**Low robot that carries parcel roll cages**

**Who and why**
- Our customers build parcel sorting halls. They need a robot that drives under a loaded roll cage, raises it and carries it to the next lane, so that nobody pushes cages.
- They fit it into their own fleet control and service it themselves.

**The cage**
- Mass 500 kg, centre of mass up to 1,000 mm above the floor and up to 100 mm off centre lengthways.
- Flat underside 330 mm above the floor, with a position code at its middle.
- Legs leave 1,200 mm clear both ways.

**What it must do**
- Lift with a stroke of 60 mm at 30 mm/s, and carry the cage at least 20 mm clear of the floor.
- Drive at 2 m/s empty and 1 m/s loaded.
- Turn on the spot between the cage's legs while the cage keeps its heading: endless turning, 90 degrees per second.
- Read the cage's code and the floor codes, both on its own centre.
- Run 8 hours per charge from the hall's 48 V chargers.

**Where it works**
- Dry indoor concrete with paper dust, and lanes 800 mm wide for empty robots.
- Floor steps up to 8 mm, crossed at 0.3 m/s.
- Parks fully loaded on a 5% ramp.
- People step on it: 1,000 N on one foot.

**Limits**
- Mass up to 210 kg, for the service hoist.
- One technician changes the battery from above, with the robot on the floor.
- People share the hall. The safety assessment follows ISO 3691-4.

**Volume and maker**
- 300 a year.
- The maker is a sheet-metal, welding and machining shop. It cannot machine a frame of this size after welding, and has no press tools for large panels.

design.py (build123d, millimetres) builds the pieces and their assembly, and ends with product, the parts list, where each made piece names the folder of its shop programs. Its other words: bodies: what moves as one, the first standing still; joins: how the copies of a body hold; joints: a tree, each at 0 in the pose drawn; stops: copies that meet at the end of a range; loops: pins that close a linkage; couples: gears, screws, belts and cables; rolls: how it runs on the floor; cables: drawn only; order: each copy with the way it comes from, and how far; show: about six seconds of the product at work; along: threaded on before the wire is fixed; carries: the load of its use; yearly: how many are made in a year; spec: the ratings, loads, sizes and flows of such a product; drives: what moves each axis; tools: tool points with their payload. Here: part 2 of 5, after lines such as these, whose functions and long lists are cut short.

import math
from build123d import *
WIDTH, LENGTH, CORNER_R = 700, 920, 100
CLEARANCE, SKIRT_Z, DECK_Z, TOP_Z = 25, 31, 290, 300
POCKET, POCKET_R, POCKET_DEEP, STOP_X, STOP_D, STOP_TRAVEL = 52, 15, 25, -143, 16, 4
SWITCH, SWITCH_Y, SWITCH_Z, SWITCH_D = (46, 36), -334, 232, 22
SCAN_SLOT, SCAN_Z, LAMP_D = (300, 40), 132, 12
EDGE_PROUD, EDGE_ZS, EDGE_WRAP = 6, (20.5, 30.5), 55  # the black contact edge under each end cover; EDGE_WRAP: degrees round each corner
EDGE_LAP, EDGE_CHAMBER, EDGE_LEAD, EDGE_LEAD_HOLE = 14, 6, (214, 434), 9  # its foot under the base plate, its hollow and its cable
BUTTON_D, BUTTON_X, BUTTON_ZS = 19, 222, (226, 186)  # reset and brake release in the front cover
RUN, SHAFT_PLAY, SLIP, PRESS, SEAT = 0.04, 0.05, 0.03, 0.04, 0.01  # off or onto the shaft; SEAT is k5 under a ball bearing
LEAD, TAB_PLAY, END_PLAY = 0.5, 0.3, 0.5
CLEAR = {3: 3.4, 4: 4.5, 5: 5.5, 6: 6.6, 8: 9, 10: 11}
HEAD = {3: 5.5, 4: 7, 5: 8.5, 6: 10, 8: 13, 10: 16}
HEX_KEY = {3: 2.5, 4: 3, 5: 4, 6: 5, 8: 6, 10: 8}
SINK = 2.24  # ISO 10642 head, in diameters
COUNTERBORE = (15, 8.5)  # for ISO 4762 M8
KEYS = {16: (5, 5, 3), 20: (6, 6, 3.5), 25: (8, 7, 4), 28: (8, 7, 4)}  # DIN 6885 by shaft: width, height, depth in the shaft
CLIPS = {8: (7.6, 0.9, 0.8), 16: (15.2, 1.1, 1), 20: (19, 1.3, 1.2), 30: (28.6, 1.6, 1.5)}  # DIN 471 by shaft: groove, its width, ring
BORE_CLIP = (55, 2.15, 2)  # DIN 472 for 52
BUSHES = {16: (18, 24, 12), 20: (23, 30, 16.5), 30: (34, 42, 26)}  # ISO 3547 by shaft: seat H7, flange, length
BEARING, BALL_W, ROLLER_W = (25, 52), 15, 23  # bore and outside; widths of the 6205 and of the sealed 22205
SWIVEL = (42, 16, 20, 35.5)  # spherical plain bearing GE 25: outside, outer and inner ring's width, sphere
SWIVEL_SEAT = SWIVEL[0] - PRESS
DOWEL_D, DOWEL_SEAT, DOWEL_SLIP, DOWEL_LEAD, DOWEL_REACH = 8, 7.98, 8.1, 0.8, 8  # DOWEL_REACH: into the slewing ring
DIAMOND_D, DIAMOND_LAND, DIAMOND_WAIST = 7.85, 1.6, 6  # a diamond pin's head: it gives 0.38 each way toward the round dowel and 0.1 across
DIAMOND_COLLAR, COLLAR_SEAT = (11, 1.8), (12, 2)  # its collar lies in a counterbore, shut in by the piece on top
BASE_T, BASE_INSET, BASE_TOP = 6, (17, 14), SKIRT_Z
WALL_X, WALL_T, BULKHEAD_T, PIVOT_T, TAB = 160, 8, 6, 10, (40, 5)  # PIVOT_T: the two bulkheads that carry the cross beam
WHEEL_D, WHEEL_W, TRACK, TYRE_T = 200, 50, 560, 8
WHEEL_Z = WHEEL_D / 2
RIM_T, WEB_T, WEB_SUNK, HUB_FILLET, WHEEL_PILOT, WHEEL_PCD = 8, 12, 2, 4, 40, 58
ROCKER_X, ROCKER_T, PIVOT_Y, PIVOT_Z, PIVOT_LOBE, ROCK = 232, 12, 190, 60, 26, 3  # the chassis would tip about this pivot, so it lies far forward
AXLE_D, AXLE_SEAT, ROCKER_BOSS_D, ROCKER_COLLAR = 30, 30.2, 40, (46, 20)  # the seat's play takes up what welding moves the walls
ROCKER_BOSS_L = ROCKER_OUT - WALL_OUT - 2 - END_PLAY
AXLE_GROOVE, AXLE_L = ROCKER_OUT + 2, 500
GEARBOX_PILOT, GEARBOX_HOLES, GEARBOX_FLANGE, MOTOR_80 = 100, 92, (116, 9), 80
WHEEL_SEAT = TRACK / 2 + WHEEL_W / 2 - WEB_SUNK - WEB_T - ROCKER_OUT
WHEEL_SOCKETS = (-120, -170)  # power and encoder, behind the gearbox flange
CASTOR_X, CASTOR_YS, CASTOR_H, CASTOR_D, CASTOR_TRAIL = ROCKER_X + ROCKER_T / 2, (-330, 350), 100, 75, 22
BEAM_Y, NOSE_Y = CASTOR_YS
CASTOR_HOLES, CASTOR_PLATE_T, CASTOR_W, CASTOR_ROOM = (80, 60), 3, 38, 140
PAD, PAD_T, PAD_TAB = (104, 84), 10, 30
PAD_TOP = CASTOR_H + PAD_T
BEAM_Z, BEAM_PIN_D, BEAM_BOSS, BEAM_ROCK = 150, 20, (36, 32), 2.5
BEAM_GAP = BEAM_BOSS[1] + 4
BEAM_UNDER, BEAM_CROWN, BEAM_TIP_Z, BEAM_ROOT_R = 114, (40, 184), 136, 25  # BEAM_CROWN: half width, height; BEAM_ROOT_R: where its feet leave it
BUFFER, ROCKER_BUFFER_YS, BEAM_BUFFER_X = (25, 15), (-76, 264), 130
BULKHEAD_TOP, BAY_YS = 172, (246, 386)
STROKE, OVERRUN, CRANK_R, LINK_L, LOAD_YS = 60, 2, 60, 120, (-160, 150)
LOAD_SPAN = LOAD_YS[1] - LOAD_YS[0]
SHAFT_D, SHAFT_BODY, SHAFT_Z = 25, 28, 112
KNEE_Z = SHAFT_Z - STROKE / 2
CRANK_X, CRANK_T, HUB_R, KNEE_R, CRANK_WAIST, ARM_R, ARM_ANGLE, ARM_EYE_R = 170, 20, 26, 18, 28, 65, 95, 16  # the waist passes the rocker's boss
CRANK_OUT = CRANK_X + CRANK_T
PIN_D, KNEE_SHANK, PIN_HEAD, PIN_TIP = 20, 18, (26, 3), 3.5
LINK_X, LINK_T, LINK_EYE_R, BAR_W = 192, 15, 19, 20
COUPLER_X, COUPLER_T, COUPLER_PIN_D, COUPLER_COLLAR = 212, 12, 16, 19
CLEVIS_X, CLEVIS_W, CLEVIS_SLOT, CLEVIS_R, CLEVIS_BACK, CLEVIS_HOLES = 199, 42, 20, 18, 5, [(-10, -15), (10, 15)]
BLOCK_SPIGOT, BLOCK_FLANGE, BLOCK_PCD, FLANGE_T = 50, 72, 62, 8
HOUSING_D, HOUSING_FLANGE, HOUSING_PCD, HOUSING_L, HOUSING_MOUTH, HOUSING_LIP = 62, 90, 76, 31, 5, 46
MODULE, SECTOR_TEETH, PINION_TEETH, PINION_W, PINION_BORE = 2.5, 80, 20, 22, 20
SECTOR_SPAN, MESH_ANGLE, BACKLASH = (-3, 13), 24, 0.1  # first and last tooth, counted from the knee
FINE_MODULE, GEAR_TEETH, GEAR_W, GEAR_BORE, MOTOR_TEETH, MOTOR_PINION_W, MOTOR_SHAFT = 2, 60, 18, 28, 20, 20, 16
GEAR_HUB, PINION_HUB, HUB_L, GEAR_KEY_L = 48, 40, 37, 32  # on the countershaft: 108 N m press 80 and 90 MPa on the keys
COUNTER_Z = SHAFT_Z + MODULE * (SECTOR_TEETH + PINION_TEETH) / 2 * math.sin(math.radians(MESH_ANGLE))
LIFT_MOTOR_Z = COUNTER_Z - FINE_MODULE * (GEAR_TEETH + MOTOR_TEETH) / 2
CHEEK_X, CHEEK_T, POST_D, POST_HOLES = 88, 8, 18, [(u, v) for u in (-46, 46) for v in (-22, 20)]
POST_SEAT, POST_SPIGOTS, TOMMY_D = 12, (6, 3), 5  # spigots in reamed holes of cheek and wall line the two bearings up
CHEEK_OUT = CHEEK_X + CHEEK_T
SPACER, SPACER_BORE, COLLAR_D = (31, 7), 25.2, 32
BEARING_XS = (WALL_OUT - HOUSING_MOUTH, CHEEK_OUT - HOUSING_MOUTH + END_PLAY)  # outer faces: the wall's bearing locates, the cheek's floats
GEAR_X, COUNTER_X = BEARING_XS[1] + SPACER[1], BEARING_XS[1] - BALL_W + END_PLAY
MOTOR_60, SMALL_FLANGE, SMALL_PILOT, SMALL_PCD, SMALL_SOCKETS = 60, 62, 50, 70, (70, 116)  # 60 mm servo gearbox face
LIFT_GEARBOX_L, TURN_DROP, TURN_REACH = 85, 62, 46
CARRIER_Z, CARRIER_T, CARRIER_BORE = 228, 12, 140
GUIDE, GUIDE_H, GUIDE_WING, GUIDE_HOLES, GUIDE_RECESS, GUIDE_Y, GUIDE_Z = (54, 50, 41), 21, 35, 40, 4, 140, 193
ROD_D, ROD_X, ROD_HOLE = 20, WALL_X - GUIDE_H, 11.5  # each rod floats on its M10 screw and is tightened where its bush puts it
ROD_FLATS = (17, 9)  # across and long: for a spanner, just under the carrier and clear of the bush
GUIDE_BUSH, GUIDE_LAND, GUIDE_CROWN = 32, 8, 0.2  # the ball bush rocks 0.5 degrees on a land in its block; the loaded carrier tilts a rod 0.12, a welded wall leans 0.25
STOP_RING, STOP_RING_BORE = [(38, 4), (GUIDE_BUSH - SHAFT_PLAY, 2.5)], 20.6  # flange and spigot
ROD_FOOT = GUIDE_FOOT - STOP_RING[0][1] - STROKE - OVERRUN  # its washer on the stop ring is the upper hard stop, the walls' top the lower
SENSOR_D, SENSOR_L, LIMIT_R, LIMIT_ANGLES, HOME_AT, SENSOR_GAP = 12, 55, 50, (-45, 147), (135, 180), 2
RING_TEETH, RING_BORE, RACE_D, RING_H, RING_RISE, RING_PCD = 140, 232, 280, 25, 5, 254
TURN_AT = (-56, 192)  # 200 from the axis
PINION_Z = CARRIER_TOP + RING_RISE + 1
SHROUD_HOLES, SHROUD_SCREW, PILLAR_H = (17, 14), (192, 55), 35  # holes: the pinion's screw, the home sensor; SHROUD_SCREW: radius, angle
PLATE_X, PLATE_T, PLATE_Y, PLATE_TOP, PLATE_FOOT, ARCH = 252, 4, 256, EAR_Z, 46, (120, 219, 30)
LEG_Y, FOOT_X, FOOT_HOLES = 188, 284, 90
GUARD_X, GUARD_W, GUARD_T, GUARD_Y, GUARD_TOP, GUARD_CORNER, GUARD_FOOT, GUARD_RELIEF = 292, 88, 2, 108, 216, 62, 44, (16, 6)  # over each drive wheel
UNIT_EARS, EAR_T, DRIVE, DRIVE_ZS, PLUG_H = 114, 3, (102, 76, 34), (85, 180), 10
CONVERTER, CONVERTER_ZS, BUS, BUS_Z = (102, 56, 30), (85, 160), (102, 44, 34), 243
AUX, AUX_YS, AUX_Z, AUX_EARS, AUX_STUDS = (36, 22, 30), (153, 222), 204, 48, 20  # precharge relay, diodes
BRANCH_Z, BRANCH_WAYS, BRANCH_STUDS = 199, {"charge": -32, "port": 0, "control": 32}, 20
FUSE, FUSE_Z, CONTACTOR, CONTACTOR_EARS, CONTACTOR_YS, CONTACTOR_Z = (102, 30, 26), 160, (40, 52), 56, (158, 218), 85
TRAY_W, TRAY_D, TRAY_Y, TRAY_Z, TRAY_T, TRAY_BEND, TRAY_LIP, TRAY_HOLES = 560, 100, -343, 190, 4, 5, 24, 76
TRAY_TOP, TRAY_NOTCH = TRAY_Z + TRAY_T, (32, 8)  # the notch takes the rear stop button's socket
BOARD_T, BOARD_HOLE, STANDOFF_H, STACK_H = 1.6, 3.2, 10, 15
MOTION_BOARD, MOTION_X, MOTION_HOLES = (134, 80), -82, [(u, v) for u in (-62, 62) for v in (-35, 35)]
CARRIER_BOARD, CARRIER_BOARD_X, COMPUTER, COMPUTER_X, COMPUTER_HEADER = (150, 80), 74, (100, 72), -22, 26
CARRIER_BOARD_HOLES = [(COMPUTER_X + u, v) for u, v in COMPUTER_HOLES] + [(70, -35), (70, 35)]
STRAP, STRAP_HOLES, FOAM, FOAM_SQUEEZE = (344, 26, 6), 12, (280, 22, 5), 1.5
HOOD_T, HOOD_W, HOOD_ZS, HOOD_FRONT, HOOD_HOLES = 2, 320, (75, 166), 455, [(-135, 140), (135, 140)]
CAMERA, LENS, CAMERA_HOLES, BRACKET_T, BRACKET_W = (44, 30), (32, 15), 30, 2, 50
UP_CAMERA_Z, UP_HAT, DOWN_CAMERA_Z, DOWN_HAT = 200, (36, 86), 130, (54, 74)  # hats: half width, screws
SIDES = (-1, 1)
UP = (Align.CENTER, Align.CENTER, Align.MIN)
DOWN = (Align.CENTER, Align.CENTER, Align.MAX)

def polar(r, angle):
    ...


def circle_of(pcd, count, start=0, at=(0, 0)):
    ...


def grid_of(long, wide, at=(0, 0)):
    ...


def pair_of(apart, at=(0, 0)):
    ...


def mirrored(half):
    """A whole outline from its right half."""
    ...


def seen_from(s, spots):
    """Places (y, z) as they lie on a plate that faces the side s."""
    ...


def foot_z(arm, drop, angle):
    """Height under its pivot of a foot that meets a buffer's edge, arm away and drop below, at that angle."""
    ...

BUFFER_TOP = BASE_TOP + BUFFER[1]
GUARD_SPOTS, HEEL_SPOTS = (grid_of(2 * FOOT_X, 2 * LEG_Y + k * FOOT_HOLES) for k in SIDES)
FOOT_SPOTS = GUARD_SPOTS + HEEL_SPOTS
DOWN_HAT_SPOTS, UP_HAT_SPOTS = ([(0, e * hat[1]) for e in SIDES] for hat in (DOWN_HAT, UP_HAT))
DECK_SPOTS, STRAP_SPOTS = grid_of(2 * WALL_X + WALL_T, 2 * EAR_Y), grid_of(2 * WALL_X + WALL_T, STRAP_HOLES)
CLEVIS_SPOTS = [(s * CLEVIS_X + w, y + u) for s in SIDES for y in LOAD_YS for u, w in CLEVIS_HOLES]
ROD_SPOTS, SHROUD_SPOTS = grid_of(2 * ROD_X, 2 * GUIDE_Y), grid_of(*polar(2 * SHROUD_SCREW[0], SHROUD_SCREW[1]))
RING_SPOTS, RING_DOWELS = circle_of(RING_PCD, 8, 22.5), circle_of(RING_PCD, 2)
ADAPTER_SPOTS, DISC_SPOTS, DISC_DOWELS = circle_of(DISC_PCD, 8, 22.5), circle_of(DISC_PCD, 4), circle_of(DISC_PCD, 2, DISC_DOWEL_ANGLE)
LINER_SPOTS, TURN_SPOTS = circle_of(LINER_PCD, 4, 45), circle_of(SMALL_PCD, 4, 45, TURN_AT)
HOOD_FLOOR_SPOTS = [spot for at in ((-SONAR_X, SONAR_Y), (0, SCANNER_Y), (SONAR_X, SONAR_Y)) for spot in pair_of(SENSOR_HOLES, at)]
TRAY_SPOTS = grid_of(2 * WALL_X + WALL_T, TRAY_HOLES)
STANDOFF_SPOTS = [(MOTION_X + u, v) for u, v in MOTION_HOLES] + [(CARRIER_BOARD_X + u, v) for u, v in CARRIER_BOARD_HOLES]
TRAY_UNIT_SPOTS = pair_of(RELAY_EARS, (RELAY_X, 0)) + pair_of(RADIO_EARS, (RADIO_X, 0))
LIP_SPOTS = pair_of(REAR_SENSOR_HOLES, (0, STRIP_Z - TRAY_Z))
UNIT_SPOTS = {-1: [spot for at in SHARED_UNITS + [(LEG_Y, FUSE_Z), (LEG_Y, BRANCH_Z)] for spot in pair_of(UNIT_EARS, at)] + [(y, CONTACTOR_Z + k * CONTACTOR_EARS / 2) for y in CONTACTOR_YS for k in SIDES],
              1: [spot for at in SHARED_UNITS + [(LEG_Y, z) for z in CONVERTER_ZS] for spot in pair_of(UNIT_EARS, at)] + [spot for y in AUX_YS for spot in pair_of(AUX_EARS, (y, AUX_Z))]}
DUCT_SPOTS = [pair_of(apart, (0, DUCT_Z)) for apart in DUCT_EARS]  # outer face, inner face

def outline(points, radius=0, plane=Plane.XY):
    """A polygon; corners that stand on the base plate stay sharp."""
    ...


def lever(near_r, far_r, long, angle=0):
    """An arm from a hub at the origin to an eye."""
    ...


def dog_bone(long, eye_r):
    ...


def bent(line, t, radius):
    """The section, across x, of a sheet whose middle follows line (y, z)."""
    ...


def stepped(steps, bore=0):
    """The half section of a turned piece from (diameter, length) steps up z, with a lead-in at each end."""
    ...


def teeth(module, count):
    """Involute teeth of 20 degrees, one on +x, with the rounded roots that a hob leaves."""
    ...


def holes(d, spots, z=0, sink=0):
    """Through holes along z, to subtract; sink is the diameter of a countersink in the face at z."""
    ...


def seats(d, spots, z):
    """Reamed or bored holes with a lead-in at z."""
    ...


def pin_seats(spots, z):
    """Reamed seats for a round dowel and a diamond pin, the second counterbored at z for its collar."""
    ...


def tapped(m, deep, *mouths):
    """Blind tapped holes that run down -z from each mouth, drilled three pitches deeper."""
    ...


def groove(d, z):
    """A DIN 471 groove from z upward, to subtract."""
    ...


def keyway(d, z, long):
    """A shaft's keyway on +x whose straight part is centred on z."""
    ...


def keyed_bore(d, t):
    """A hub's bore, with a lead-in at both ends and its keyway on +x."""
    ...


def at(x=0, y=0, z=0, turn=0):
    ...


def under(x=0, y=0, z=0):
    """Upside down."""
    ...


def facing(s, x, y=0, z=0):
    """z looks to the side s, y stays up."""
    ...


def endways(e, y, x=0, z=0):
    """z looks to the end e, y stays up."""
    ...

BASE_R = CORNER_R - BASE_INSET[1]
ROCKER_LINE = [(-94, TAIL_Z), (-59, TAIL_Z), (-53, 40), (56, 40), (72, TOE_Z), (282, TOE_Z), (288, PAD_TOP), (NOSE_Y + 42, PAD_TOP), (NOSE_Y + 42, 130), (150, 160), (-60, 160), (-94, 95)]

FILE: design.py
def make_rocker():
    with BuildPart() as rocker:
        with BuildSketch() as flat:
            add(outline(ROCKER_LINE, 5))
            with Locations((PIVOT_Y, PIVOT_Z)):
                Circle(PIVOT_LOBE)
            fillet([v for v in flat.vertices() if abs(v.X - PIVOT_Y) < PIVOT_LOBE and v.Y < PIVOT_Z], 10)
            with Locations((NOSE_Y, PAD_TOP)):
                Rectangle(PAD_TAB, 2 * PAD_T - 2)
            with Locations((118, 106)):
                SlotOverall(80, 48, mode=Mode.SUBTRACT)
        extrude(amount=ROCKER_T)
        add(seats(GEARBOX_PILOT, [(0, WHEEL_Z)], ROCKER_T), mode=Mode.SUBTRACT)
        add(seats(ROCKER_BOSS_D, [(PIVOT_Y, PIVOT_Z)], ROCKER_T), mode=Mode.SUBTRACT)
        add(holes(8, grid_of(GEARBOX_HOLES, GEARBOX_HOLES, (0, WHEEL_Z))), mode=Mode.SUBTRACT)
    return rocker.part


ROCKER_BOSS = [(ROCKER_BOSS_D, ROCKER_BOSS_L - ROCKER_COLLAR[1] - ROCKER_T), ROCKER_COLLAR, (ROCKER_BOSS_D - 0.1, ROCKER_T)]
BEAM_BOSS_STEPS = [(BEAM_BOSS[0] + 2, (BEAM_BOSS[1] - ROCKER_T) / 2), (BEAM_BOSS[0] - 0.1, (BEAM_BOSS[1] + ROCKER_T) / 2)]


def make_rocker_boss():
    with BuildPart() as boss:
        revolve(stepped(ROCKER_BOSS, BUSHES[AXLE_D][0]), Axis.Z)
    return boss.part


def make_beam_boss():
    with BuildPart() as boss:
        revolve(stepped(BEAM_BOSS_STEPS, BUSHES[BEAM_PIN_D][0]), Axis.Z)
    return boss.part


def make_castor_pad():
    with BuildPart() as pad:
        with BuildSketch():
            RectangleRounded(*PAD, 8)
            Rectangle(PAD_TAB + TAB_PLAY, ROCKER_T + TAB_PLAY, mode=Mode.SUBTRACT)
        extrude(amount=PAD_T)
        add(holes(8, grid_of(*CASTOR_HOLES)), mode=Mode.SUBTRACT)
    return pad.part


def make_rocker_axle():
    with BuildPart() as axle:
        revolve(stepped([(AXLE_D - SHAFT_PLAY, AXLE_L)]), Axis.Z)
        for z in (AXLE_L / 2 + AXLE_GROOVE, AXLE_L / 2 - AXLE_GROOVE - CLIPS[AXLE_D][1]):
            add(groove(AXLE_D, z), mode=Mode.SUBTRACT)
    return axle.part


BEAM_FOOT_Z = BEAM_Z - foot_z(BEAM_BUFFER_X + BUFFER[0] / 2, BEAM_Z - BUFFER_TOP, BEAM_ROCK)
BEAM_LINE = mirrored([(BEAM_BUFFER_X - 30, BEAM_UNDER), (BEAM_BUFFER_X - 8, BEAM_FOOT_Z), (BEAM_BUFFER_X + 20, BEAM_FOOT_Z), (BEAM_BUFFER_X + 20, PAD_TOP),
                      (CASTOR_X + 42, PAD_TOP), (CASTOR_X + 42, BEAM_TIP_Z), BEAM_CROWN])


def make_cross_beam():
    """A step in the floor pushes its castors back, and so bends it across its thickness."""
    with BuildPart() as beam:
        with BuildSketch() as flat:
            add(outline(BEAM_LINE))
            fillet([v for v in flat.vertices() if abs(v.Y - BEAM_UNDER) > 0.01], 5)
            fillet([v for v in flat.vertices() if abs(v.Y - BEAM_UNDER) < 0.01], BEAM_ROOT_R)
            with Locations(*pair_of(2 * CASTOR_X, (0, PAD_TOP))):
                Rectangle(PAD_TAB, 2 * PAD_T - 2)
            with Locations((0, BEAM_Z)):
                Circle(BEAM_BOSS[0] / 2 + 0.1, mode=Mode.SUBTRACT)
        extrude(amount=ROCKER_T)
    return beam.part


BEAM_GRIP = BEAM_GAP + 2 * PIVOT_T + 2 * END_PLAY
BEAM_PIN = [PIN_HEAD, (BEAM_PIN_D - RUN, BEAM_GRIP + PIN_TIP)]


def make_beam_pin():
    with BuildPart() as pin:
        revolve(stepped(BEAM_PIN), Axis.Z)
        add(groove(BEAM_PIN_D, PIN_HEAD[1] + BEAM_GRIP), mode=Mode.SUBTRACT)
    return pin.part


HUB_D = WHEEL_D - 2 * TYRE_T
HUB_FLOOR = WHEEL_W - WEB_SUNK - WEB_T
HUB_ROOM = HUB_D - 2 * RIM_T


def make_wheel_hub():
    with BuildPart() as hub:
        revolve(stepped([(HUB_D, WHEEL_W)]), Axis.Z)
        Cylinder(HUB_ROOM / 2, HUB_FLOOR, align=UP, mode=Mode.SUBTRACT)
        with Locations((0, 0, WHEEL_W)):
            Cone(HUB_ROOM / 2 - WEB_SUNK, HUB_ROOM / 2, WEB_SUNK, align=DOWN, mode=Mode.SUBTRACT)
        fillet([e for e in hub.edges() if abs(e.center().Z - HUB_FLOOR) < 0.01], HUB_FILLET)
        Hole(WHEEL_PILOT / 2)
        chamfer([e for e in hub.edges().filter_by(GeomType.CIRCLE) if e.radius == WHEEL_PILOT / 2], LEAD)
        add(holes(CLEAR[8], circle_of(WHEEL_PCD, 6)), mode=Mode.SUBTRACT)
    return hub.part


def make_tyre():
    """Polyurethane of 95 Shore A, moulded onto the hub's knurled and primed rim."""
    with BuildPart() as tyre:
        Cylinder(WHEEL_D / 2, WHEEL_W - 2 * LEAD)
        fillet(tyre.edges().filter_by(GeomType.CIRCLE), 4)
        Hole(HUB_D / 2)
    return tyre.part


# ---------------------------------------------------------------- lift
BLOCK = [(BLOCK_FLANGE, FLANGE_T), (BLOCK_SPIGOT - SLIP, WALL_T)]
HOUSING = [(HOUSING_D, HOUSING_L - WALL_T - FLANGE_T), (HOUSING_FLANGE, FLANGE_T), (HOUSING_D - SLIP, WALL_T)]
HOUSING_FLOOR = HOUSING_L - HOUSING_MOUTH - ROLLER_W


def make_bush_block():
    """Its spherical bearing takes up the walls' lean; the seat runs through, so the bearing is pressed on until it meets the shaft's shoulder."""
    with BuildPart() as block:
        revolve(stepped(BLOCK, SWIVEL_SEAT), Axis.Z)
        add(holes(CLEAR[5], circle_of(BLOCK_PCD, 3)), mode=Mode.SUBTRACT)
    return block.part


def make_bearing_housing():
    with BuildPart() as housing:
        revolve(stepped(HOUSING, HOUSING_LIP), Axis.Z)
        with Locations((0, 0, HOUSING_L)):
            CounterSinkHole(BEARING[1] / 2, BEARING[1] / 2 + LEAD, HOUSING_L - HOUSING_FLOOR, 90)
        with Locations((0, 0, HOUSING_L - HOUSING_MOUTH)):
            Cylinder(BORE_CLIP[0] / 2, BORE_CLIP[1], align=UP, mode=Mode.SUBTRACT)
        add(holes(CLEAR[6], circle_of(HOUSING_PCD, 4, 45)), mode=Mode.SUBTRACT)
    return housing.part


CROSS_L, CROSS_END = 2 * (CRANK_OUT - END_PLAY), (SHAFT_D - SLIP, SWIVEL[2] + CRANK_T - END_PLAY)
CROSS_SHAFT = [CROSS_END, (SHAFT_BODY, CROSS_L - 2 * CROSS_END[1]), CROSS_END]
CROSS_KEYS = [CROSS_L / 2 + s * (CRANK_X + CRANK_T / 2) for s in SIDES]


def make_cross_shaft():
    """Each end screw clamps its crank and the bearing's inner ring to a shoulder, 2 clear of the wall."""
    with BuildPart() as shaft:
        revolve(stepped(CROSS_SHAFT), Axis.Z)
        add(tapped(10, 20, under(), at(z=CROSS_L)), mode=Mode.SUBTRACT)
        for z in CROSS_KEYS:
            add(keyway(SHAFT_D, z, CRANK_T), mode=Mode.SUBTRACT)
    return shaft.part


ARM_EYE = polar(ARM_R, ARM_ANGLE)


def crank(flat):
    with BuildPart() as part:
        extrude(flat, amount=CRANK_T)
        add(keyed_bore(SHAFT_D, CRANK_T), mode=Mode.SUBTRACT)
        for d, spot in ((KNEE_SHANK, (CRANK_R, 0)), (COUPLER_PIN_D, ARM_EYE)):
            add(seats(d, [spot], CRANK_T), mode=Mode.SUBTRACT)
            with Locations(spot):
                Cone(d / 2 + LEAD, d / 2, LEAD, align=UP, mode=Mode.SUBTRACT)
    return part.part


def crank_outline():
    with BuildSketch() as flat:
        add(lever(HUB_R, ARM_EYE_R, ARM_R, ARM_ANGLE))
        Rectangle(CRANK_R, CRANK_WAIST, align=(Align.MIN, Align.CENTER))
        with Locations((CRANK_R, 0)):
            Circle(KNEE_R)
        fillet([v for v in flat.vertices() if v.X > 0 and abs(abs(v.Y) - CRANK_WAIST / 2) < 0.01], 12)
    return flat.sketch


def make_crank():
    return crank(crank_outline())


def sector_outline(rim):
    """The sector crank's outline, with rim as its toothed or plain edge."""
    first, last = ((k + way / 2) * 360 / SECTOR_TEETH for k, way in zip(SECTOR_SPAN, SIDES))
    far = MODULE * SECTOR_TEETH
    with BuildSketch() as flat:
        add(rim)
        Polygon((0, -HUB_R), polar(far / 2 - 8, first), polar(far, first), polar(far, last), polar(far / 2 - 8, last), ARM_EYE, (0, 0), align=None, mode=Mode.INTERSECT)
        add(lever(HUB_R, ARM_EYE_R, ARM_R, ARM_ANGLE))
    return flat.sketch


def make_sector_crank():
    return crank(sector_outline(teeth(MODULE, SECTOR_TEETH)))


def make_upper_link():
    with BuildPart() as link:
        extrude(dog_bone(LINK_L, LINK_EYE_R), amount=LINK_T)
        add(seats(BUSHES[PIN_D][0], pair_of(LINK_L), LINK_T), mode=Mode.SUBTRACT)
    return link.part


def make_coupler():
    with BuildPart() as coupler:
        extrude(dog_bone(LOAD_SPAN, ARM_EYE_R), amount=COUPLER_T)
        add(seats(BUSHES[COUPLER_PIN_D][0], pair_of(LOAD_SPAN), COUPLER_T), mode=Mode.SUBTRACT)
    return coupler.part


KNEE_GROOVE, COUPLER_GROOVE, TOP_GRIP = LINK_X + LINK_T + END_PLAY - CRANK_X, COUPLER_X + COUPLER_T + END_PLAY - CRANK_X, CLEVIS_W + END_PLAY
KNEE_PIN = [(KNEE_SHANK + PRESS, CRANK_T), (PIN_D - RUN, KNEE_GROOVE - CRANK_T + PIN_TIP)]
COUPLER_PIN = [(COUPLER_PIN_D + PRESS, CRANK_T), (COUPLER_COLLAR, COUPLER_X - 1 - END_PLAY - CRANK_OUT), (COUPLER_PIN_D - RUN, COUPLER_T + 1 + 2 * END_PLAY + PIN_TIP)]
TOP_PIN = [PIN_HEAD, (PIN_D - RUN, TOP_GRIP + PIN_TIP)]


def make_knee_pin():
    with BuildPart() as pin:
        revolve(stepped(KNEE_PIN), Axis.Z)
        add(groove(PIN_D, KNEE_GROOVE), mode=Mode.SUBTRACT)
    return pin.part


def make_coupler_pin():
    with BuildPart() as pin:
        revolve(stepped(COUPLER_PIN), Axis.Z)
        add(groove(COUPLER_PIN_D, COUPLER_GROOVE), mode=Mode.SUBTRACT)
    return pin.part


def make_top_pin():
    with BuildPart() as pin:
        revolve(stepped(TOP_PIN), Axis.Z)
        add(groove(PIN_D, PIN_HEAD[1] + TOP_GRIP), mode=Mode.SUBTRACT)
    return pin.part


CLEVIS_H = CARRIER_Z - KNEE_Z - LINK_L


def make_clevis():
    """The pin runs along z; the back, at +y, lies against the carrier."""
    with BuildPart() as clevis:
        with BuildSketch():
            Circle(CLEVIS_R)
            Rectangle(2 * CLEVIS_R, CLEVIS_H, align=(Align.CENTER, Align.MIN))
        extrude(amount=CLEVIS_W / 2, both=True)
        with Locations((0, CLEVIS_H - CLEVIS_BACK)):
            Box(4 * CLEVIS_R, 4 * CLEVIS_R, CLEVIS_SLOT, align=(Align.CENTER, Align.MAX, Align.CENTER), mode=Mode.SUBTRACT)
        add(seats(PIN_D, [(0, 0)], CLEVIS_W / 2), mode=Mode.SUBTRACT)
        add(tapped(6, 12, *[endways(1, CLEVIS_H, u, w) for u, w in CLEVIS_HOLES]), mode=Mode.SUBTRACT)
    return clevis.part


def gear(module, count, wide, bore, hub=0):
    with BuildPart() as wheel:
        extrude(teeth(module, count), amount=wide)
        if hub:
            revolve(stepped([(hub, HUB_L)]), Axis.Z)
        add(keyed_bore(bore, HUB_L if hub else wide), mode=Mode.SUBTRACT)
    return wheel.part


def make_pinion():
    """Drives the slewing ring."""
    return gear(MODULE, PINION_TEETH, PINION_W, PINION_BORE)


def make_sector_pinion():
    return gear(MODULE, PINION_TEETH, PINION_W, BEARING[0], PINION_HUB)


def make_motor_pinion():
    return gear(FINE_MODULE, MOTOR_TEETH, MOTOR_PINION_W, MOTOR_SHAFT)


def make_lift_gear():
    return gear(FINE_MODULE, GEAR_TEETH, GEAR_W, GEAR_BORE, GEAR_HUB)


WALL_BEARING_X = BEARING_XS[0] - ROLLER_W
# Both ends stop short, so that the end screws clamp gears, spacers and inner rings to the collar.
COUNTERSHAFT = [(BEARING[0] + SEAT, GEAR_X + END_PLAY - COUNTER_X), (GEAR_BORE - SLIP, HUB_L - END_PLAY), (COLLAR_D, WALL_BEARING_X - GEAR_X - HUB_L),
                (BEARING[0] + SEAT, ROLLER_W), (BEARING[0] - SLIP, SPACER[1] + HUB_L - END_PLAY)]
COUNTER_L = sum(long for _, long in COUNTERSHAFT)
COUNTER_KEYS = [(GEAR_BORE, COUNTERSHAFT[0][1] + GEAR_KEY_L / 2, GEAR_KEY_L), (BEARING[0], COUNTER_L - GEAR_KEY_L / 2, GEAR_KEY_L)]  # shaft, middle, length


def make_countershaft():
    with BuildPart() as shaft:
        revolve(stepped(COUNTERSHAFT), Axis.Z)
        add(tapped(10, 20, under(), at(z=COUNTER_L)), mode=Mode.SUBTRACT)
        for key in COUNTER_KEYS:
            add(keyway(*key), mode=Mode.SUBTRACT)
    return shaft.part


def make_gear_spacer():
    with BuildPart() as spacer:
        revolve(stepped([SPACER], SPACER_BORE), Axis.Z)
    return spacer.part


POST = [(POST_SEAT - SLIP, POST_SPIGOTS[0]), (POST_D, WALL_X - CHEEK_OUT), (POST_SEAT - SLIP, POST_SPIGOTS[1])]
POST_L = sum(long for _, long in POST)


def make_cheek_post():
    """A bar through its cross hole holds it while it is screwed to the wall."""
    with BuildPart() as post:
        revolve(stepped(POST), Axis.Z)
        add(tapped(8, 20, under(), at(z=POST_L)), mode=Mode.SUBTRACT)
        with Locations(facing(1, 0, 0, POST_L / 2)):
            Hole(TOMMY_D / 2)
    return post.part


CHEEK_RISE = COUNTER_Z - LIFT_MOTOR_Z


def make_gear_cheek():
    """Carries the lift's gearbox, at the origin, and the countershaft's inner bearing."""
    with BuildPart() as cheek:
        extrude(outline(mirrored([(60, -45), (60, 45), (40, CHEEK_RISE + 46)]), 12), amount=CHEEK_T)
        add(seats(SMALL_PILOT, [(0, 0)], CHEEK_T), mode=Mode.SUBTRACT)
        add(seats(HOUSING_D, [(0, CHEEK_RISE)], CHEEK_T), mode=Mode.SUBTRACT)
        add(holes(CLEAR[5], circle_of(SMALL_PCD, 4, 45), CHEEK_T, 5 * SINK), mode=Mode.SUBTRACT)
        add(holes(6, circle_of(HOUSING_PCD, 4, 45, (0, CHEEK_RISE))), mode=Mode.SUBTRACT)
        add(seats(POST_SEAT, POST_HOLES, CHEEK_T), mode=Mode.SUBTRACT)
    return cheek.part


ROD_L = CARRIER_Z - ROD_FOOT


def make_guide_rod():
    with BuildPart() as rod:
        revolve(stepped([(ROD_D, ROD_L)]), Axis.Z)
        add(tapped(8, 16, under()), mode=Mode.SUBTRACT)
        add(tapped(10, 22, at(z=ROD_L)), mode=Mode.SUBTRACT)
        with Locations(*[(0, s * (ROD_FLATS[0] + ROD_D) / 2, ROD_L) for s in SIDES]):
            Box(ROD_D, ROD_D, ROD_FLATS[1], align=DOWN, mode=Mode.SUBTRACT)
    return rod.part


def make_stop_ring():
    """Bonded into the foot of a guide block. The rod's washer lands on it, and its flange bears on the block's end, clear of the bush and its seal."""
    with BuildPart() as ring:
        revolve(stepped(STOP_RING, STOP_RING_BORE), Axis.Z)
    return ring.part


CARRIER_EAR = CLEVIS_X + CLEVIS_W / 2 + 2
CARRIER_LINE = mirrored([(80, -155), (120, LOAD_YS[0] - 22), (CARRIER_EAR, LOAD_YS[0] - 22), (CARRIER_EAR, LOAD_YS[0] + 22), (175, -118), (148, -70), (148, 70), (175, 112),
                         (CARRIER_EAR, LOAD_YS[1] - 22), (CARRIER_EAR, LOAD_YS[1] + 22), (178, LOAD_YS[1] + 22), (105, 230)])
CARRIER_CLAMPS = grid_of(70, 190)  # they hold the plate for milling, and later cable ties


def make_carrier():
    with BuildPart() as carrier:
        extrude(outline(CARRIER_LINE, 10), amount=CARRIER_T)
        Hole(CARRIER_BORE / 2)
        for d, spots in ((8, RING_SPOTS), (5, UP_HAT_SPOTS), (4, SHROUD_SPOTS), (SENSOR_D, [HOME_AT]), (CLEAR[6], CLEVIS_SPOTS), (CLEAR[4], LINER_SPOTS), (CLEAR[10], CARRIER_CLAMPS), (ROD_HOLE, ROD_SPOTS)):
            add(holes(d, spots), mode=Mode.SUBTRACT)
        add(pin_seats(RING_DOWELS, CARRIER_T), mode=Mode.SUBTRACT)
        add(seats(SMALL_PILOT, [TURN_AT], CARRIER_T), mode=Mode.SUBTRACT)
        add(holes(CLEAR[5], TURN_SPOTS, CARRIER_T, 5 * SINK), mode=Mode.SUBTRACT)
    return carrier.part


# ---------------------------------------------------------------- brackets and boards
def hat_line(hat, high):
    return mirrored([(hat[1] + 12, BRACKET_T / 2), (hat[0], BRACKET_T / 2), (hat[0], high + BRACKET_T / 2)])


UP_HAT_LINE, DOWN_HAT_LINE = hat_line(UP_HAT, CARRIER_Z - UP_CAMERA_Z), hat_line(DOWN_HAT, DOWN_CAMERA_Z - BASE_TOP)

def camera_bracket(line, spots):
    with BuildPart() as bracket:
        extrude(bent(line, BRACKET_T, BRACKET_T), amount=BRACKET_W / 2, both=True)
        with Locations(*spots):
            Hole(CLEAR[5] / 2)
        with GridLocations(CAMERA_HOLES, 0, 2, 1):
            Hole(CLEAR[3] / 2)
    return bracket.part


def make_upper_bracket():
    return camera_bracket(UP_HAT_LINE, UP_HAT_SPOTS)


def make_lower_bracket():
    return camera_bracket(DOWN_HAT_LINE, DOWN_HAT_SPOTS)


PLATE_LINE, PLATE_BEND = [(PLATE_TOP, PLATE_T / 2), (BASE_TOP + PLATE_T / 2, PLATE_T / 2), (BASE_TOP + PLATE_T / 2, PLATE_FOOT)], 5


def plate_taps(s):
    return seen_from(s, UNIT_SPOTS[s] + sum(DUCT_SPOTS, []))


def heat_plate(s):
    """Stands over a wheel, spreads the heat of the drives and converters, and props the inner deck."""
    with BuildPart() as plate:
        extrude(bent(PLATE_LINE, PLATE_T, PLATE_BEND), amount=PLATE_Y, both=True)
        with BuildSketch():
            RectangleRounded(2 * ARCH[0], 2 * ARCH[1], ARCH[2])
        extrude(amount=PLATE_FOOT, mode=Mode.SUBTRACT)
        add(holes(4, plate_taps(s)), mode=Mode.SUBTRACT)
        with Locations(*[endways(1, BASE_TOP, y, FOOT_X - PLATE_X) for x, y in FOOT_SPOTS if x > 0]):
            Cylinder(CLEAR[6] / 2, 4 * PLATE_T, mode=Mode.SUBTRACT)
    return plate.part


def make_left_heat_plate():
    return heat_plate(-1)


def make_right_heat_plate():
    return heat_plate(1)


GUARD_FLOOR = BASE_TOP + PLATE_T
GUARD_LINE = mirrored([(GUARD_Y + GUARD_FOOT, GUARD_FLOOR + GUARD_T / 2), (GUARD_Y, GUARD_FLOOR + GUARD_T / 2), (GUARD_Y, GUARD_TOP - GUARD_CORNER), (GUARD_Y - GUARD_CORNER, GUARD_TOP)])
GUARD_HOLES = [(x - GUARD_X, y) for x, y in GUARD_SPOTS if x > 0]


def make_wheel_guard():
    """Keeps what the tread throws off the drives and switchgear; it stands on the heat plate's feet, and the side cover closes it."""
    with BuildPart() as guard:
        extrude(bent(GUARD_LINE, GUARD_T, GUARD_T), amount=GUARD_W / 2, both=True)
        with Locations((-GUARD_W / 2, 0, GUARD_FLOOR)):
            Box(2 * GUARD_RELIEF[0], LENGTH, 2 * GUARD_RELIEF[1], mode=Mode.SUBTRACT)
        add(holes(CLEAR[6], GUARD_HOLES, GUARD_FLOOR), mode=Mode.SUBTRACT)
    return guard.part


TRAY_LINE = mirrored([(TRAY_D / 2, TRAY_LIP), (TRAY_D / 2, TRAY_T / 2)])


def make_board_tray():
    with BuildPart() as tray:
        extrude(bent(TRAY_LINE, TRAY_T, TRAY_BEND), amount=TRAY_W / 2, both=True)
        with Locations((STOP_X, -TRAY_D / 2)):
            Box(TRAY_NOTCH[0], 2 * TRAY_NOTCH[1], TRAY_LIP, align=UP, mode=Mode.SUBTRACT)
        for d, spots in ((CLEAR[4], TRAY_SPOTS), (3, STANDOFF_SPOTS), (4, TRAY_UNIT_SPOTS)):
            add(holes(d, spots), mode=Mode.SUBTRACT)
        with Locations(*[endways(-1, -TRAY_D / 2, x, z) for x, z in LIP_SPOTS]):
            Cylinder(CLEAR[4] / 2, 2 * TRAY_T, mode=Mode.SUBTRACT)
    return tray.part


HOOD_BACK = BAY_YS[1] + BULKHEAD_T
HOOD_LINE = [(HOOD_FRONT, HOOD_ZS[0]), (HOOD_BACK + HOOD_T / 2, HOOD_ZS[0]), (HOOD_BACK + HOOD_T / 2, HOOD_ZS[1]), (HOOD_FRONT, HOOD_ZS[1])]


def make_scanner_hood():
    with BuildPart() as hood:
        extrude(bent(HOOD_LINE, HOOD_T, HOOD_T), amount=HOOD_W / 2, both=True)
        add(holes(CLEAR[3], HOOD_FLOOR_SPOTS, HOOD_ZS[0]), mode=Mode.SUBTRACT)
        with Locations(*[endways(1, HOOD_BACK, x, z) for x, z in HOOD_HOLES]):
            Hole(CLEAR[5] / 2)
    return hood.part


def make_battery_strap():
    """Screwed to the walls from above, so the pack is changed with the covers on."""
    with BuildPart() as strap:
        with BuildSketch():
            RectangleRounded(*STRAP[:2], 3)
        extrude(amount=STRAP[2])
        add(holes(CLEAR[4], STRAP_SPOTS), mode=Mode.SUBTRACT)
    return strap.part


def make_battery_pad():
    with BuildPart() as pad:
        with BuildSketch():
            RectangleRounded(*FOAM[:2], 4)
        extrude(amount=FOAM[2])
    return pad.part


def bare_board(size, spots):
    with BuildPart() as board:
        with BuildSketch():
            RectangleRounded(*size, 3)
        extrude(amount=BOARD_T)
        add(holes(BOARD_HOLE, spots), mode=Mode.SUBTRACT)
    return board.part


def make_motion_board():
    return bare_board(MOTION_BOARD, MOTION_HOLES)


def make_carrier_board():
    return bare_board(CARRIER_BOARD, CARRIER_BOARD_HOLES)


# ---------------------------------------------------------------- bought: standard parts
def make_screw(m, long):
    """ISO 4762."""
    with BuildPart() as screw:
        Cylinder(HEAD[m] / 2, m, align=UP)
        Cylinder(m / 2, long, align=DOWN)
        chamfer([screw.edges().filter_by(GeomType.CIRCLE).sort_by(Axis.Z)[k] for k in (0, -1)], min(0.12 * m, 0.6))
        with BuildSketch(Plane.XY.offset(m)):
            RegularPolygon(HEX_KEY[m] / 2, 6, major_radius=False)
        extrude(amount=-0.55 * m, mode=Mode.SUBTRACT)
    return screw.part


def make_sunk_screw(m, long):
    """ISO 10642."""
    with BuildPart() as screw:
        Cylinder(m / 2, long, align=DOWN)
        Cone(m / 2, m * SINK / 2, m * (SINK - 1) / 2, align=DOWN)
        with BuildSketch():
            RegularPolygon(0.3 * m, 6, major_radius=False)
        extrude(amount=-0.44 * m, mode=Mode.SUBTRACT)
    return screw.part


def make_tapping_screw():
    with BuildPart() as screw:
        Cylinder(3.7, 3.2, align=UP)
        fillet(screw.edges().sort_by(Axis.Z)[-1], 1.3)
        Cylinder(1.95, 19, align=DOWN)
        with Locations((0, 0, -19)):
            Cone(0.4, 1.95, 3, align=DOWN)
        with Locations(at(z=3.2), at(z=3.2, turn=90)):
            Box(4, 0.9, 1.7, align=DOWN, mode=Mode.SUBTRACT)
    return screw.part


def make_nut(m, flats, high):
    with BuildPart() as nut:
        with BuildSketch():
            RegularPolygon(flats / 2, 6, major_radius=False)
        extrude(amount=high)
        Hole(m / 2)
    return nut.part


def make_washer(m, d, t):
    with BuildPart() as washer:
        Cylinder(d / 2, t, align=UP)
        Hole(m / 2 + 0.2)
    return washer.part


def make_weld_stud():
    with BuildPart() as stud:
        Cylinder(3.25, 1, align=UP)
        Cylinder(2.5, 8, align=UP)
    return stud.part


def make_dowel(long):
    with BuildPart() as dowel:
        Cylinder(DOWEL_D / 2, long, align=UP)
        chamfer(dowel.edges().filter_by(GeomType.CIRCLE), DOWEL_LEAD)
    return dowel.part


def make_diamond_pin(long, plate, foot=0):
    """Pressed up to its collar into a plate whose underside is at foot. What stands out is relieved along x, toward the round dowel, so it only clocks its mate."""
    apex = math.sqrt(DIAMOND_D ** 2 - DIAMOND_LAND ** 2) / 2 / (1 - DIAMOND_LAND / DIAMOND_WAIST)
    with BuildPart() as pin:
        Cylinder(DIAMOND_D / 2, long, align=UP)
        chamfer(pin.edges().filter_by(GeomType.CIRCLE), DOWEL_LEAD)
        with BuildSketch():
            Polygon((DIAMOND_WAIST / 2, 0), (0, apex), (-DIAMOND_WAIST / 2, 0), (0, -apex), align=None)
        extrude(amount=long, mode=Mode.INTERSECT)
        revolve(stepped([(DOWEL_D, plate - COLLAR_SEAT[1]), DIAMOND_COLLAR]).moved(at(z=foot)), Axis.Z)
    return pin.part


def make_key(d, long):
    """DIN 6885 B, for a shaft of that size."""
    with BuildPart() as key:
        Box(long, *KEYS[d][:2], align=UP)
        chamfer(key.edges(), 0.3)
    return key.part


def make_circlip(d):
    """DIN 471."""
    seat, _, t = CLIPS[d]
    with BuildPart() as clip:
        with BuildSketch():
            with Locations((0, 0.025 * d)):
                Circle(seat / 2 + 0.1 * d)
            with Locations(*pair_of(0.38 * d, (0, -0.55 * d))):
                Circle(0.11 * d)
                Circle(0.04 * d, mode=Mode.SUBTRACT)
            Circle(seat / 2, mode=Mode.SUBTRACT)
            Rectangle(0.18 * d, d, align=(Align.CENTER, Align.MAX), mode=Mode.SUBTRACT)
        extrude(amount=t)
    return clip.part


def make_bore_circlip():
    """DIN 472."""
    with BuildPart() as clip:
        with BuildSketch():
            Circle(BORE_CLIP[0] / 2)
            with Locations((0, -0.9)):
                Circle(BORE_CLIP[0] / 2 - 3.5, mode=Mode.SUBTRACT)
            with Locations(*pair_of(12, (0, 4.25 - BORE_CLIP[0] / 2))):
                Circle(2.8)
                Circle(1.25, mode=Mode.SUBTRACT)
            Rectangle(7.3, BORE_CLIP[0], align=(Align.CENTER, Align.MAX), mode=Mode.SUBTRACT)
        extrude(amount=BORE_CLIP[2])
    return clip.part


def make_bush(d):
    """The flange's underside seats at z = 0."""
    seat, flange, long = BUSHES[d]
    t = (seat - d) / 2
    with BuildPart() as bush:
        Cylinder(seat / 2, long - t, align=DOWN)
        Cylinder(flange / 2, t, align=UP)
        Hole(d / 2)
    return bush.part


def make_bearing_ring(inner, wide):
    bore, outside = (BEARING[0], 33.6) if inner else (33.8, BEARING[1])
    with BuildPart() as ring:
        Cylinder(outside / 2, wide, align=UP)
        Hole(bore / 2)
        if not inner:
            with Locations(under(z=wide), at()):  # the seals lie below the faces
                Cylinder(22, 0.3, align=UP, mode=Mode.SUBTRACT)
    return ring.part


def make_swivel_ball():
    with BuildPart() as ball:
        Sphere(SWIVEL[3] / 2)
        Cylinder(SWIVEL[0] / 2, SWIVEL[2], mode=Mode.INTERSECT)
        Hole(SHAFT_D / 2)
    return ball.part


def make_swivel_race():
    with BuildPart() as race:
        Cylinder(SWIVEL[0] / 2, SWIVEL[1])
        chamfer(race.edges().filter_by(GeomType.CIRCLE), LEAD)
        Sphere(SWIVEL[3] / 2 + RUN, mode=Mode.SUBTRACT)
    return race.part


def make_standoff(high):
    with BuildPart() as standoff:
        Cylinder(3.25, high, align=UP)
        chamfer(standoff.edges().filter_by(GeomType.CIRCLE), 0.44)
        with BuildSketch():
            RegularPolygon(2.75, 6, major_radius=False, rotation=30)
        extrude(amount=high, mode=Mode.INTERSECT)
        Cylinder(1.175, 0.75, align=DOWN)
        with Locations((0, 0, -0.75)):
            Cylinder(1.5, 5.25, align=DOWN)
        chamfer(standoff.edges().group_by(Axis.Z)[0], 0.3)
        with Locations((0, 0, high)):
            Cylinder(1.5, 6, align=DOWN, mode=Mode.SUBTRACT)
    return standoff.part


def make_pillar():
    with BuildPart() as pillar:
        with BuildSketch():
            RegularPolygon(3.5, 6, major_radius=False)
        extrude(amount=PILLAR_H)
        Cylinder(2, 8, align=DOWN)
        with Locations((0, 0, PILLAR_H)):
            Cylinder(2, 10, align=DOWN, mode=Mode.SUBTRACT)
    return pillar.part


def make_buffer():
    with BuildPart() as buffer:
        Cylinder(BUFFER[0] / 2, BUFFER[1], align=UP)
        Cylinder(3, BASE_T, align=DOWN)
    return buffer.part


def make_guide_block():
    """The seat is z = 0; the rod runs along y."""
    wide, long, high = GUIDE
    with BuildPart() as block:
        extrude(outline(mirrored([(wide / 2, 0), (wide / 2, GUIDE_WING), (14, GUIDE_WING), (11, high)]), plane=Plane.XZ), amount=long / 2, both=True)
        with Locations(endways(1, 0, 0, GUIDE_H)):
            Hole(GUIDE_BUSH / 2)
        with GridLocations(GUIDE_HOLES, GUIDE_HOLES, 2, 2):
            Hole(2.6)
    return block.part


def make_guide_bush():
    """Self-aligning: crowned outside, so that it follows its rod."""
    half, r = GUIDE[1] / 2 - GUIDE_RECESS, GUIDE_BUSH / 2
    side = [(ROD_D / 2 + RUN / 2, half), (r - GUIDE_CROWN, half), (r, GUIDE_LAND / 2)]
    with BuildPart() as bush:
        revolve(outline(side + [(u, -v) for u, v in side[::-1]], plane=Plane.XZ), Axis.Z)
    return bush.part


# ---------------------------------------------------------------- bought: drives, castors and slewing ring
def motor_frame(size, z):
    """The square section of a servo, with its corners turned off."""
    with BuildSketch(Plane.XY.offset(z)) as section:
        Rectangle(size, size)
        Circle(0.61 * size, mode=Mode.INTERSECT)
    return section.sketch


def servo(size, top, stator, brake, cap, sockets):
    """Stator, brake and encoder cap down from z = top, with the power and encoder plugs on -x."""
    with BuildPart() as motor:
        extrude(motor_frame(size, top), amount=-stator)
        with Locations((0, 0, top - stator)):
            Cylinder(size / 2 - 1, brake, align=DOWN)
        extrude(motor_frame(size, top - stator - brake), amount=-cap)
        chamfer(motor.edges().group_by(Axis.Z)[0], 2)
        with Locations(*[(-size / 2, 0, z) for z in sockets]):
            Box(16, 18, 14)
    return motor.part


def make_wheel_gearbox():
    """The flange seats at z = 0; the nose, with the output bearings and lip seal, reaches into the wheel."""
    with BuildPart() as case:
        with BuildSketch():
            RectangleRounded(GEARBOX_FLANGE[0], GEARBOX_FLANGE[0], 12)
        extrude(amount=GEARBOX_FLANGE[1])
        Cylinder(48, WHEEL_SEAT - 8, align=UP)
        chamfer(case.edges().sort_by(Axis.Z)[-1], 2)
        Cylinder((GEARBOX_PILOT - SLIP) / 2, ROCKER_T, align=DOWN)
        extrude(motor_frame(MOTOR_80, -ROCKER_T), amount=-40)
        with Locations((0, 0, 5)):
            Cylinder(38.05, WHEEL_SEAT, align=UP, mode=Mode.SUBTRACT)
        add(holes(CLEAR[8], grid_of(GEARBOX_HOLES, GEARBOX_HOLES)), mode=Mode.SUBTRACT)
    return case.part


def make_wheel_motor():
    return servo(MOTOR_80, -ROCKER_T - 40, 82, 26, 22, WHEEL_SOCKETS)


def make_wheel_output():
    with BuildPart() as output:
        revolve(stepped([(76, WHEEL_SEAT - 12.1), (80, 7), (WHEEL_PILOT - SLIP, 6)]).moved(at(z=5.1)), Axis.Z)
        with Locations(*[(u, v, WHEEL_SEAT) for u, v in circle_of(WHEEL_PCD, 6)]):
            Cylinder(4, 16, align=DOWN, mode=Mode.SUBTRACT)
    return output.part


def gearbox_face():
    """Flange, pilot and output bore of a 60 mm servo gearbox; it seats at z = 0."""
    with BuildPart() as face:
        with BuildSketch():
            RectangleRounded(SMALL_FLANGE, SMALL_FLANGE, 4)
        extrude(amount=-14)
        Cylinder(MOTOR_60 / 2, 32, align=DOWN)
        Cylinder((SMALL_PILOT - SLIP) / 2, 5, align=UP)
        with Locations((0, 0, 5)):
            Cylinder(15.05, 25, align=DOWN, mode=Mode.SUBTRACT)
        with Locations(*circle_of(SMALL_PCD, 4, 45)):
            Cylinder(2.5, 12, align=DOWN, mode=Mode.SUBTRACT)
    return face.part


def make_lift_gearbox():
    with BuildPart() as case:
        add(gearbox_face())
        with Locations((0, 0, -32)):
            Cylinder(MOTOR_60 / 2, LIFT_GEARBOX_L - 47, align=DOWN)
        extrude(motor_frame(MOTOR_60, -LIFT_GEARBOX_L), amount=15)
    return case.part


def make_turn_gearbox():
    """Right-angle head; the motor lies along +x."""
    with BuildPart() as case:
        with Locations((0, 0, -TURN_DROP)):
            Box(SMALL_FLANGE, SMALL_FLANGE, SMALL_FLANGE)
        chamfer(case.edges().filter_by(Axis.X), 4)
        add(gearbox_face())
        extrude(motor_frame(MOTOR_60, 0).moved(facing(1, TURN_REACH, 0, -TURN_DROP)), amount=SMALL_FLANGE / 2 - TURN_REACH)
    return case.part


def make_small_motor():
    return servo(MOTOR_60, 0, 80, 26, 21, [-z for z in SMALL_SOCKETS])


def small_output(d, seat, long, key, m):
    """The output shaft of a 60 mm gearbox: its shoulder is at z = seat, its end flush with the pinion."""
    with BuildPart() as shaft:
        revolve(stepped([(30, 24.9), (d + 6, seat - 5), (d - SLIP, long)]).moved(at(z=-19.9)), Axis.Z)
        add(keyway(d, seat + long - key / 2, key), mode=Mode.SUBTRACT)
        with Locations((0, 0, seat + long)):
            Cylinder(m / 2, 16, align=DOWN, mode=Mode.SUBTRACT)
    return shaft.part


def make_lift_output():
    return small_output(MOTOR_SHAFT, GEAR_X - CHEEK_X, MOTOR_PINION_W, 16, 6)


def make_turn_output():
    return small_output(PINION_BORE, PINION_Z - CARRIER_Z, PINION_W, 20, 8)


def make_castor_plate():
    with BuildPart() as plate:
        with BuildSketch():
            RectangleRounded(CASTOR_HOLES[0] + 16, CASTOR_HOLES[1] + 16, 6)
        extrude(amount=-CASTOR_PLATE_T)
        Cylinder(24, 7, align=DOWN)  # upper race
        Cylinder(6, 17.2, align=DOWN)  # king pin, riveted under the crown
        with Locations((0, 0, -17.2)):
            Cylinder(9, 2, align=DOWN)
        add(holes(CLEAR[8], grid_of(*CASTOR_HOLES)), mode=Mode.SUBTRACT)
    return plate.part


CASTOR_AXLE = endways(1, 0, -CASTOR_TRAIL, CASTOR_D / 2 - CASTOR_H)


def make_castor_fork():
    """The wheel trails at -x."""
    with BuildPart() as fork:
        extrude(outline([(24, -13), (-24, -13), (-CASTOR_TRAIL - 10, -72), (10 - CASTOR_TRAIL, -72), (24, -22)], 3, Plane.XZ), amount=CASTOR_W / 2 + 4, both=True)
        with Locations((0, 0, -17)):
            Box(CASTOR_H, CASTOR_W + 2, CASTOR_H, align=DOWN, mode=Mode.SUBTRACT)
        with Locations((0, 0, -7.1)):
            Cylinder(25, 6, align=DOWN)  # lower race
        Hole(6.05)
        with Locations(CASTOR_AXLE):
            Cylinder(5, CASTOR_W + 11)
    return fork.part


def make_castor_wheel():
    with BuildPart() as wheel:
        Cylinder(CASTOR_D / 2, CASTOR_W)
        fillet(wheel.edges().filter_by(GeomType.CIRCLE), 3)
        with Locations((0, 0, CASTOR_W / 2), (0, 0, -CASTOR_W / 2)):
            Cylinder(28, 6, mode=Mode.SUBTRACT)
        Cylinder(13, CASTOR_W + 1.6)
        Hole(5.05)
    return wheel.part


BALL_Z, BALL_D = (RING_H + RING_RISE) / 2, 10


def make_inner_ring():
    with BuildPart() as ring:
        Cylinder(RACE_D / 2 - 0.4, RING_H, align=UP)
        with Locations((0, 0, BALL_Z)):
            Torus(RACE_D / 2, BALL_D / 2)  # the row of balls
        Hole(RING_BORE / 2)
        with Locations(*[(u, v, RING_H) for u, v in RING_SPOTS]):
            CounterBoreHole(CLEAR[8] / 2, COUNTERBORE[0] / 2, COUNTERBORE[1])
        add(holes(DOWEL_D + RUN, RING_DOWELS), mode=Mode.SUBTRACT)
    return ring.part


def make_outer_ring():
    with BuildPart() as ring:
        extrude(teeth(MODULE, RING_TEETH), amount=RING_H)
        Hole(RACE_D / 2 + 0.4)
        with Locations((0, 0, BALL_Z - RING_RISE)):
            Torus(RACE_D / 2, BALL_D / 2 + RUN, mode=Mode.SUBTRACT)
        add(holes(8, ADAPTER_SPOTS), mode=Mode.SUBTRACT)
        add(holes(DOWEL_D + RUN, DISC_DOWELS), mode=Mode.SUBTRACT)
    return ring.part


# ---------------------------------------------------------------- bought: buttons and lamp
def make_stop_body():
    with BuildPart() as body:
        Cylinder(10, 5, align=UP)
        fillet(body.edges().group_by(Axis.Z)[-1], 1.2)
        Cylinder(STOP_D / 2, 9.5, align=DOWN)
        with Locations((0, 0, 5)):
            Cylinder(6.71, 2 * STOP_TRAVEL + 2, mode=Mode.SUBTRACT)
    return body.part


def make_stop_head():
    with BuildPart() as head:
        with Locations((0, 0, 13)):
            Cylinder(15, 14, align=UP)
        fillet(head.edges().group_by(Axis.Z)[-1], 7)
        fillet(head.edges().group_by(Axis.Z)[0], 1.5)
        with Locations((0, 0, 4.2)):
            Cylinder(6.56, 20, align=UP)
        with BuildSketch(Plane.XY.offset(27)):  # grip for the twist that releases it
            for turn in (0, 120, 240):
                SlotArc(CenterArc((0, 0), 5.7, turn, 60), 1.05)
                with Locations(at(*polar(5.7, turn), 0, turn + 30)):
                    RegularPolygon(2.1, 3)
        extrude(amount=-0.7, mode=Mode.SUBTRACT)
    return head.part


def make_stop_nut():
    """As it sits behind a panel of 2."""
    with BuildPart() as nut:
        with Locations((0, 0, -4)):
            Cylinder(10, 4)
            with PolarLocations(10, 12):
                Cylinder(1, 4, mode=Mode.SUBTRACT)
        Hole(STOP_D / 2)
    return nut.part


def make_stop_contacts():
    with BuildPart() as contacts:
        with Locations((0, 0, -9.5)):
            Box(20, 20, 6, align=DOWN)
        fillet(contacts.edges().filter_by(Axis.Z), 2)
        with Locations((0, 0, -15.5)):
            with GridLocations(8.8, 0, 2, 1):
                Box(8.5, 17.8, 12.5, align=DOWN)
        with Locations((0, 0, -28)):
            with GridLocations(8.8, 13.3, 2, 2):
                Box(2.8, 0.5, 6, align=DOWN)
    return contacts.part


def make_stop_socket():
    """Pushed onto the four tabs; its lead leaves at the side."""
    with BuildPart() as socket:
        with Locations((0, 0, -28)):
            Box(20, 20, 14, align=DOWN)
            with GridLocations(8.8, 13.3, 2, 2):
                Box(2.8, 0.5, 7, align=DOWN, mode=Mode.SUBTRACT)
        fillet([e for e in socket.edges().filter_by(Axis.Z) if e.length > 10], 2)
    return socket.part


def make_push_button():
    """Head, barrel and switch block; the button is drawn in one with them."""
    with BuildPart() as button:
        Cylinder(11, 2, align=UP)
        chamfer(button.edges().sort_by(Axis.Z)[-1], 0.8)
        Cylinder(7.25, 2.3, align=UP)
        Cylinder(BUTTON_D / 2, 16, align=DOWN)
        Cylinder(BUTTON_D / 2 - 1, 30, align=DOWN)
        with Locations((0, 0, -30)):
            with GridLocations(4.75, 0, 3, 1):
                Box(0.5, 2.8, 7, align=DOWN)
    return button.part


def make_contact_edge():
    """A hollow rubber profile that switches when it is squeezed, laid round the base plate's end at -y."""
    x, y, nose = WIDTH / 2 - BASE_INSET[0] - BASE_R, BASE_INSET[1] - LENGTH / 2, BASE_INSET[1] + EDGE_PROUD
    high = EDGE_ZS[1] - EDGE_ZS[0]
    with BuildPart() as edge:
        with BuildSketch(Plane.YZ.offset(x)) as section:
            with Locations((y - nose, EDGE_ZS[0])):
                Rectangle(nose, high, align=(Align.MIN, Align.MIN))
                Rectangle(nose + EDGE_LAP, CLEARANCE - EDGE_ZS[0], align=(Align.MIN, Align.MIN))
            fillet(section.vertices().group_by(Axis.X)[0], high / 2 - 1)
            with Locations((y - nose / 2, EDGE_ZS[0] + high / 2)):
                SlotOverall(nose - 4, EDGE_CHAMBER, mode=Mode.SUBTRACT)
        extrude(section.sketch, amount=-x)
        revolve(section.sketch, Axis((x, y + BASE_R, 0), (0, 0, 1)), EDGE_WRAP)
        mirror(about=Plane.YZ)
    return edge.part


def make_power_switch():
    with BuildPart() as switch:
        with BuildSketch():
            RectangleRounded(*SWITCH, 3)
        extrude(amount=2)
        extrude(outline([(-15, 2), (15, 2), (15, 2.5), (0, 2.5), (-15, 4.5)], plane=Plane.XZ), amount=10, both=True)  # rocker
        Cylinder(SWITCH_D / 2, 20, align=DOWN)
    return switch.part


def make_lamp_body():
    with BuildPart() as lamp:
        Cylinder(8, 1.5, align=UP)
        Cylinder(LAMP_D / 2, 24, align=DOWN)
    return lamp.part


def make_lamp_lens():
    with BuildPart() as lens:
        with Locations((0, 0, 1.5)):
            Cylinder(7, 3, align=UP)
        fillet(lens.edges().sort_by(Axis.Z)[-1], 2.5)
    return lens.part


# ---------------------------------------------------------------- bought: electrics
def eared_box(size, ears):
    """A case on z = 0 with a screw ear at each end."""
    with BuildPart() as case:
        Box(*size, align=UP)
        fillet(case.edges().filter_by(Axis.Z), 3)
        with BuildSketch():
            RectangleRounded(ears + 10, size[1] - 8, 3)
        extrude(amount=EAR_T)
        add(holes(CLEAR[4], pair_of(ears)), mode=Mode.SUBTRACT)
    return case.part


DRIVE_PLUGS = {"control": -40, "chain": -20, "supply": 0, "encoder": 20, "motor": 40}
CONVERTER_PLUGS = {"out": -25, "in": 25}
FUSE_STUDS, CONTACTOR_STUDS = 70, 20
RELAY_ROWS = {1: ["contactor", "scanner", "front edge", "front stop", "buttons", "lift low"],
              -1: ["left wheel", "rear stop", "rear edge", "rear sensor", "right wheel", "precharge", "board"]}
RELAY_PLUGS = {name: (11 * (k + 0.5 - len(row) / 2), 26 * e) for e, row in RELAY_ROWS.items() for k, name in enumerate(row)}


def make_servo_drive():
    with BuildPart() as drive:
        add(eared_box(DRIVE, UNIT_EARS))
        with Locations(*[(0, e * v, DRIVE[2]) for e in SIDES for v in (19, 25, 31)]):
            Box(DRIVE[0] - 12, 2.5, 6, mode=Mode.SUBTRACT)  # cooling ribs
        with Locations(*[(u, 0, DRIVE[2]) for u in DRIVE_PLUGS.values()]):
            Box(14, 24, PLUG_H, align=UP)  # keyed plugs
    return drive.part


def make_converter():
    with BuildPart() as converter:
        add(eared_box(CONVERTER, UNIT_EARS))
        with Locations(*[(0, e * v, CONVERTER[2]) for e in SIDES for v in (13, 18, 23)]):
            Box(CONVERTER[0], 2.5, 12, mode=Mode.SUBTRACT)
        with Locations(*[(u, 0, CONVERTER[2]) for u in CONVERTER_PLUGS.values()]):
            Box(16, 12, PLUG_H, align=UP)
    return converter.part


def make_fuse_block():
    with BuildPart() as block:
        add(eared_box(BUS, UNIT_EARS))
        with Locations((0, 0, BUS[2])):
            with GridLocations(16, 0, 5, 1):
                Box(6, 20, 6, align=UP)  # blade fuses
            with GridLocations(16, 32, 5, 2):
                Cylinder(3, 8, mode=Mode.SUBTRACT)  # terminal screws
    return block.part


def make_main_fuse():
    with BuildPart() as holder:
        add(eared_box(FUSE, UNIT_EARS))
        with Locations((0, 0, FUSE[2])):
            Box(34, 18, 10, align=UP)
            with GridLocations(FUSE_STUDS, 0, 2, 1):
                Cylinder(6, PLUG_H, align=UP)
    return holder.part


def make_branch_fuses():
    with BuildPart() as holder:
        add(eared_box(FUSE, UNIT_EARS))
        with Locations(*[(u, 0, FUSE[2]) for u in BRANCH_WAYS.values()]):
            Box(20, 6, 6, align=UP)  # blade fuses
            with GridLocations(0, BRANCH_STUDS, 1, 2):
                Box(12, 8, PLUG_H, align=UP)
    return holder.part


def make_module():
    with BuildPart() as module:
        add(eared_box(AUX, AUX_EARS))
        with Locations((0, 0, AUX[2])):
            with GridLocations(AUX_STUDS, 0, 2, 1):
                Box(12, 12, PLUG_H, align=UP)
    return module.part


def make_contactor():
    with BuildPart() as contactor:
        with BuildSketch():
            SlotCenterToCenter(CONTACTOR_EARS, 14, rotation=90)
        extrude(amount=EAR_T)
        Cylinder(CONTACTOR[0] / 2, CONTACTOR[1] - PLUG_H, align=UP)
        with GridLocations(CONTACTOR_STUDS, 0, 2, 1):
            Cylinder(6, CONTACTOR[1], align=UP)
        with GridLocations(0, CONTACTOR_EARS, 1, 2):
            Hole(CLEAR[4] / 2)
    return contactor.part
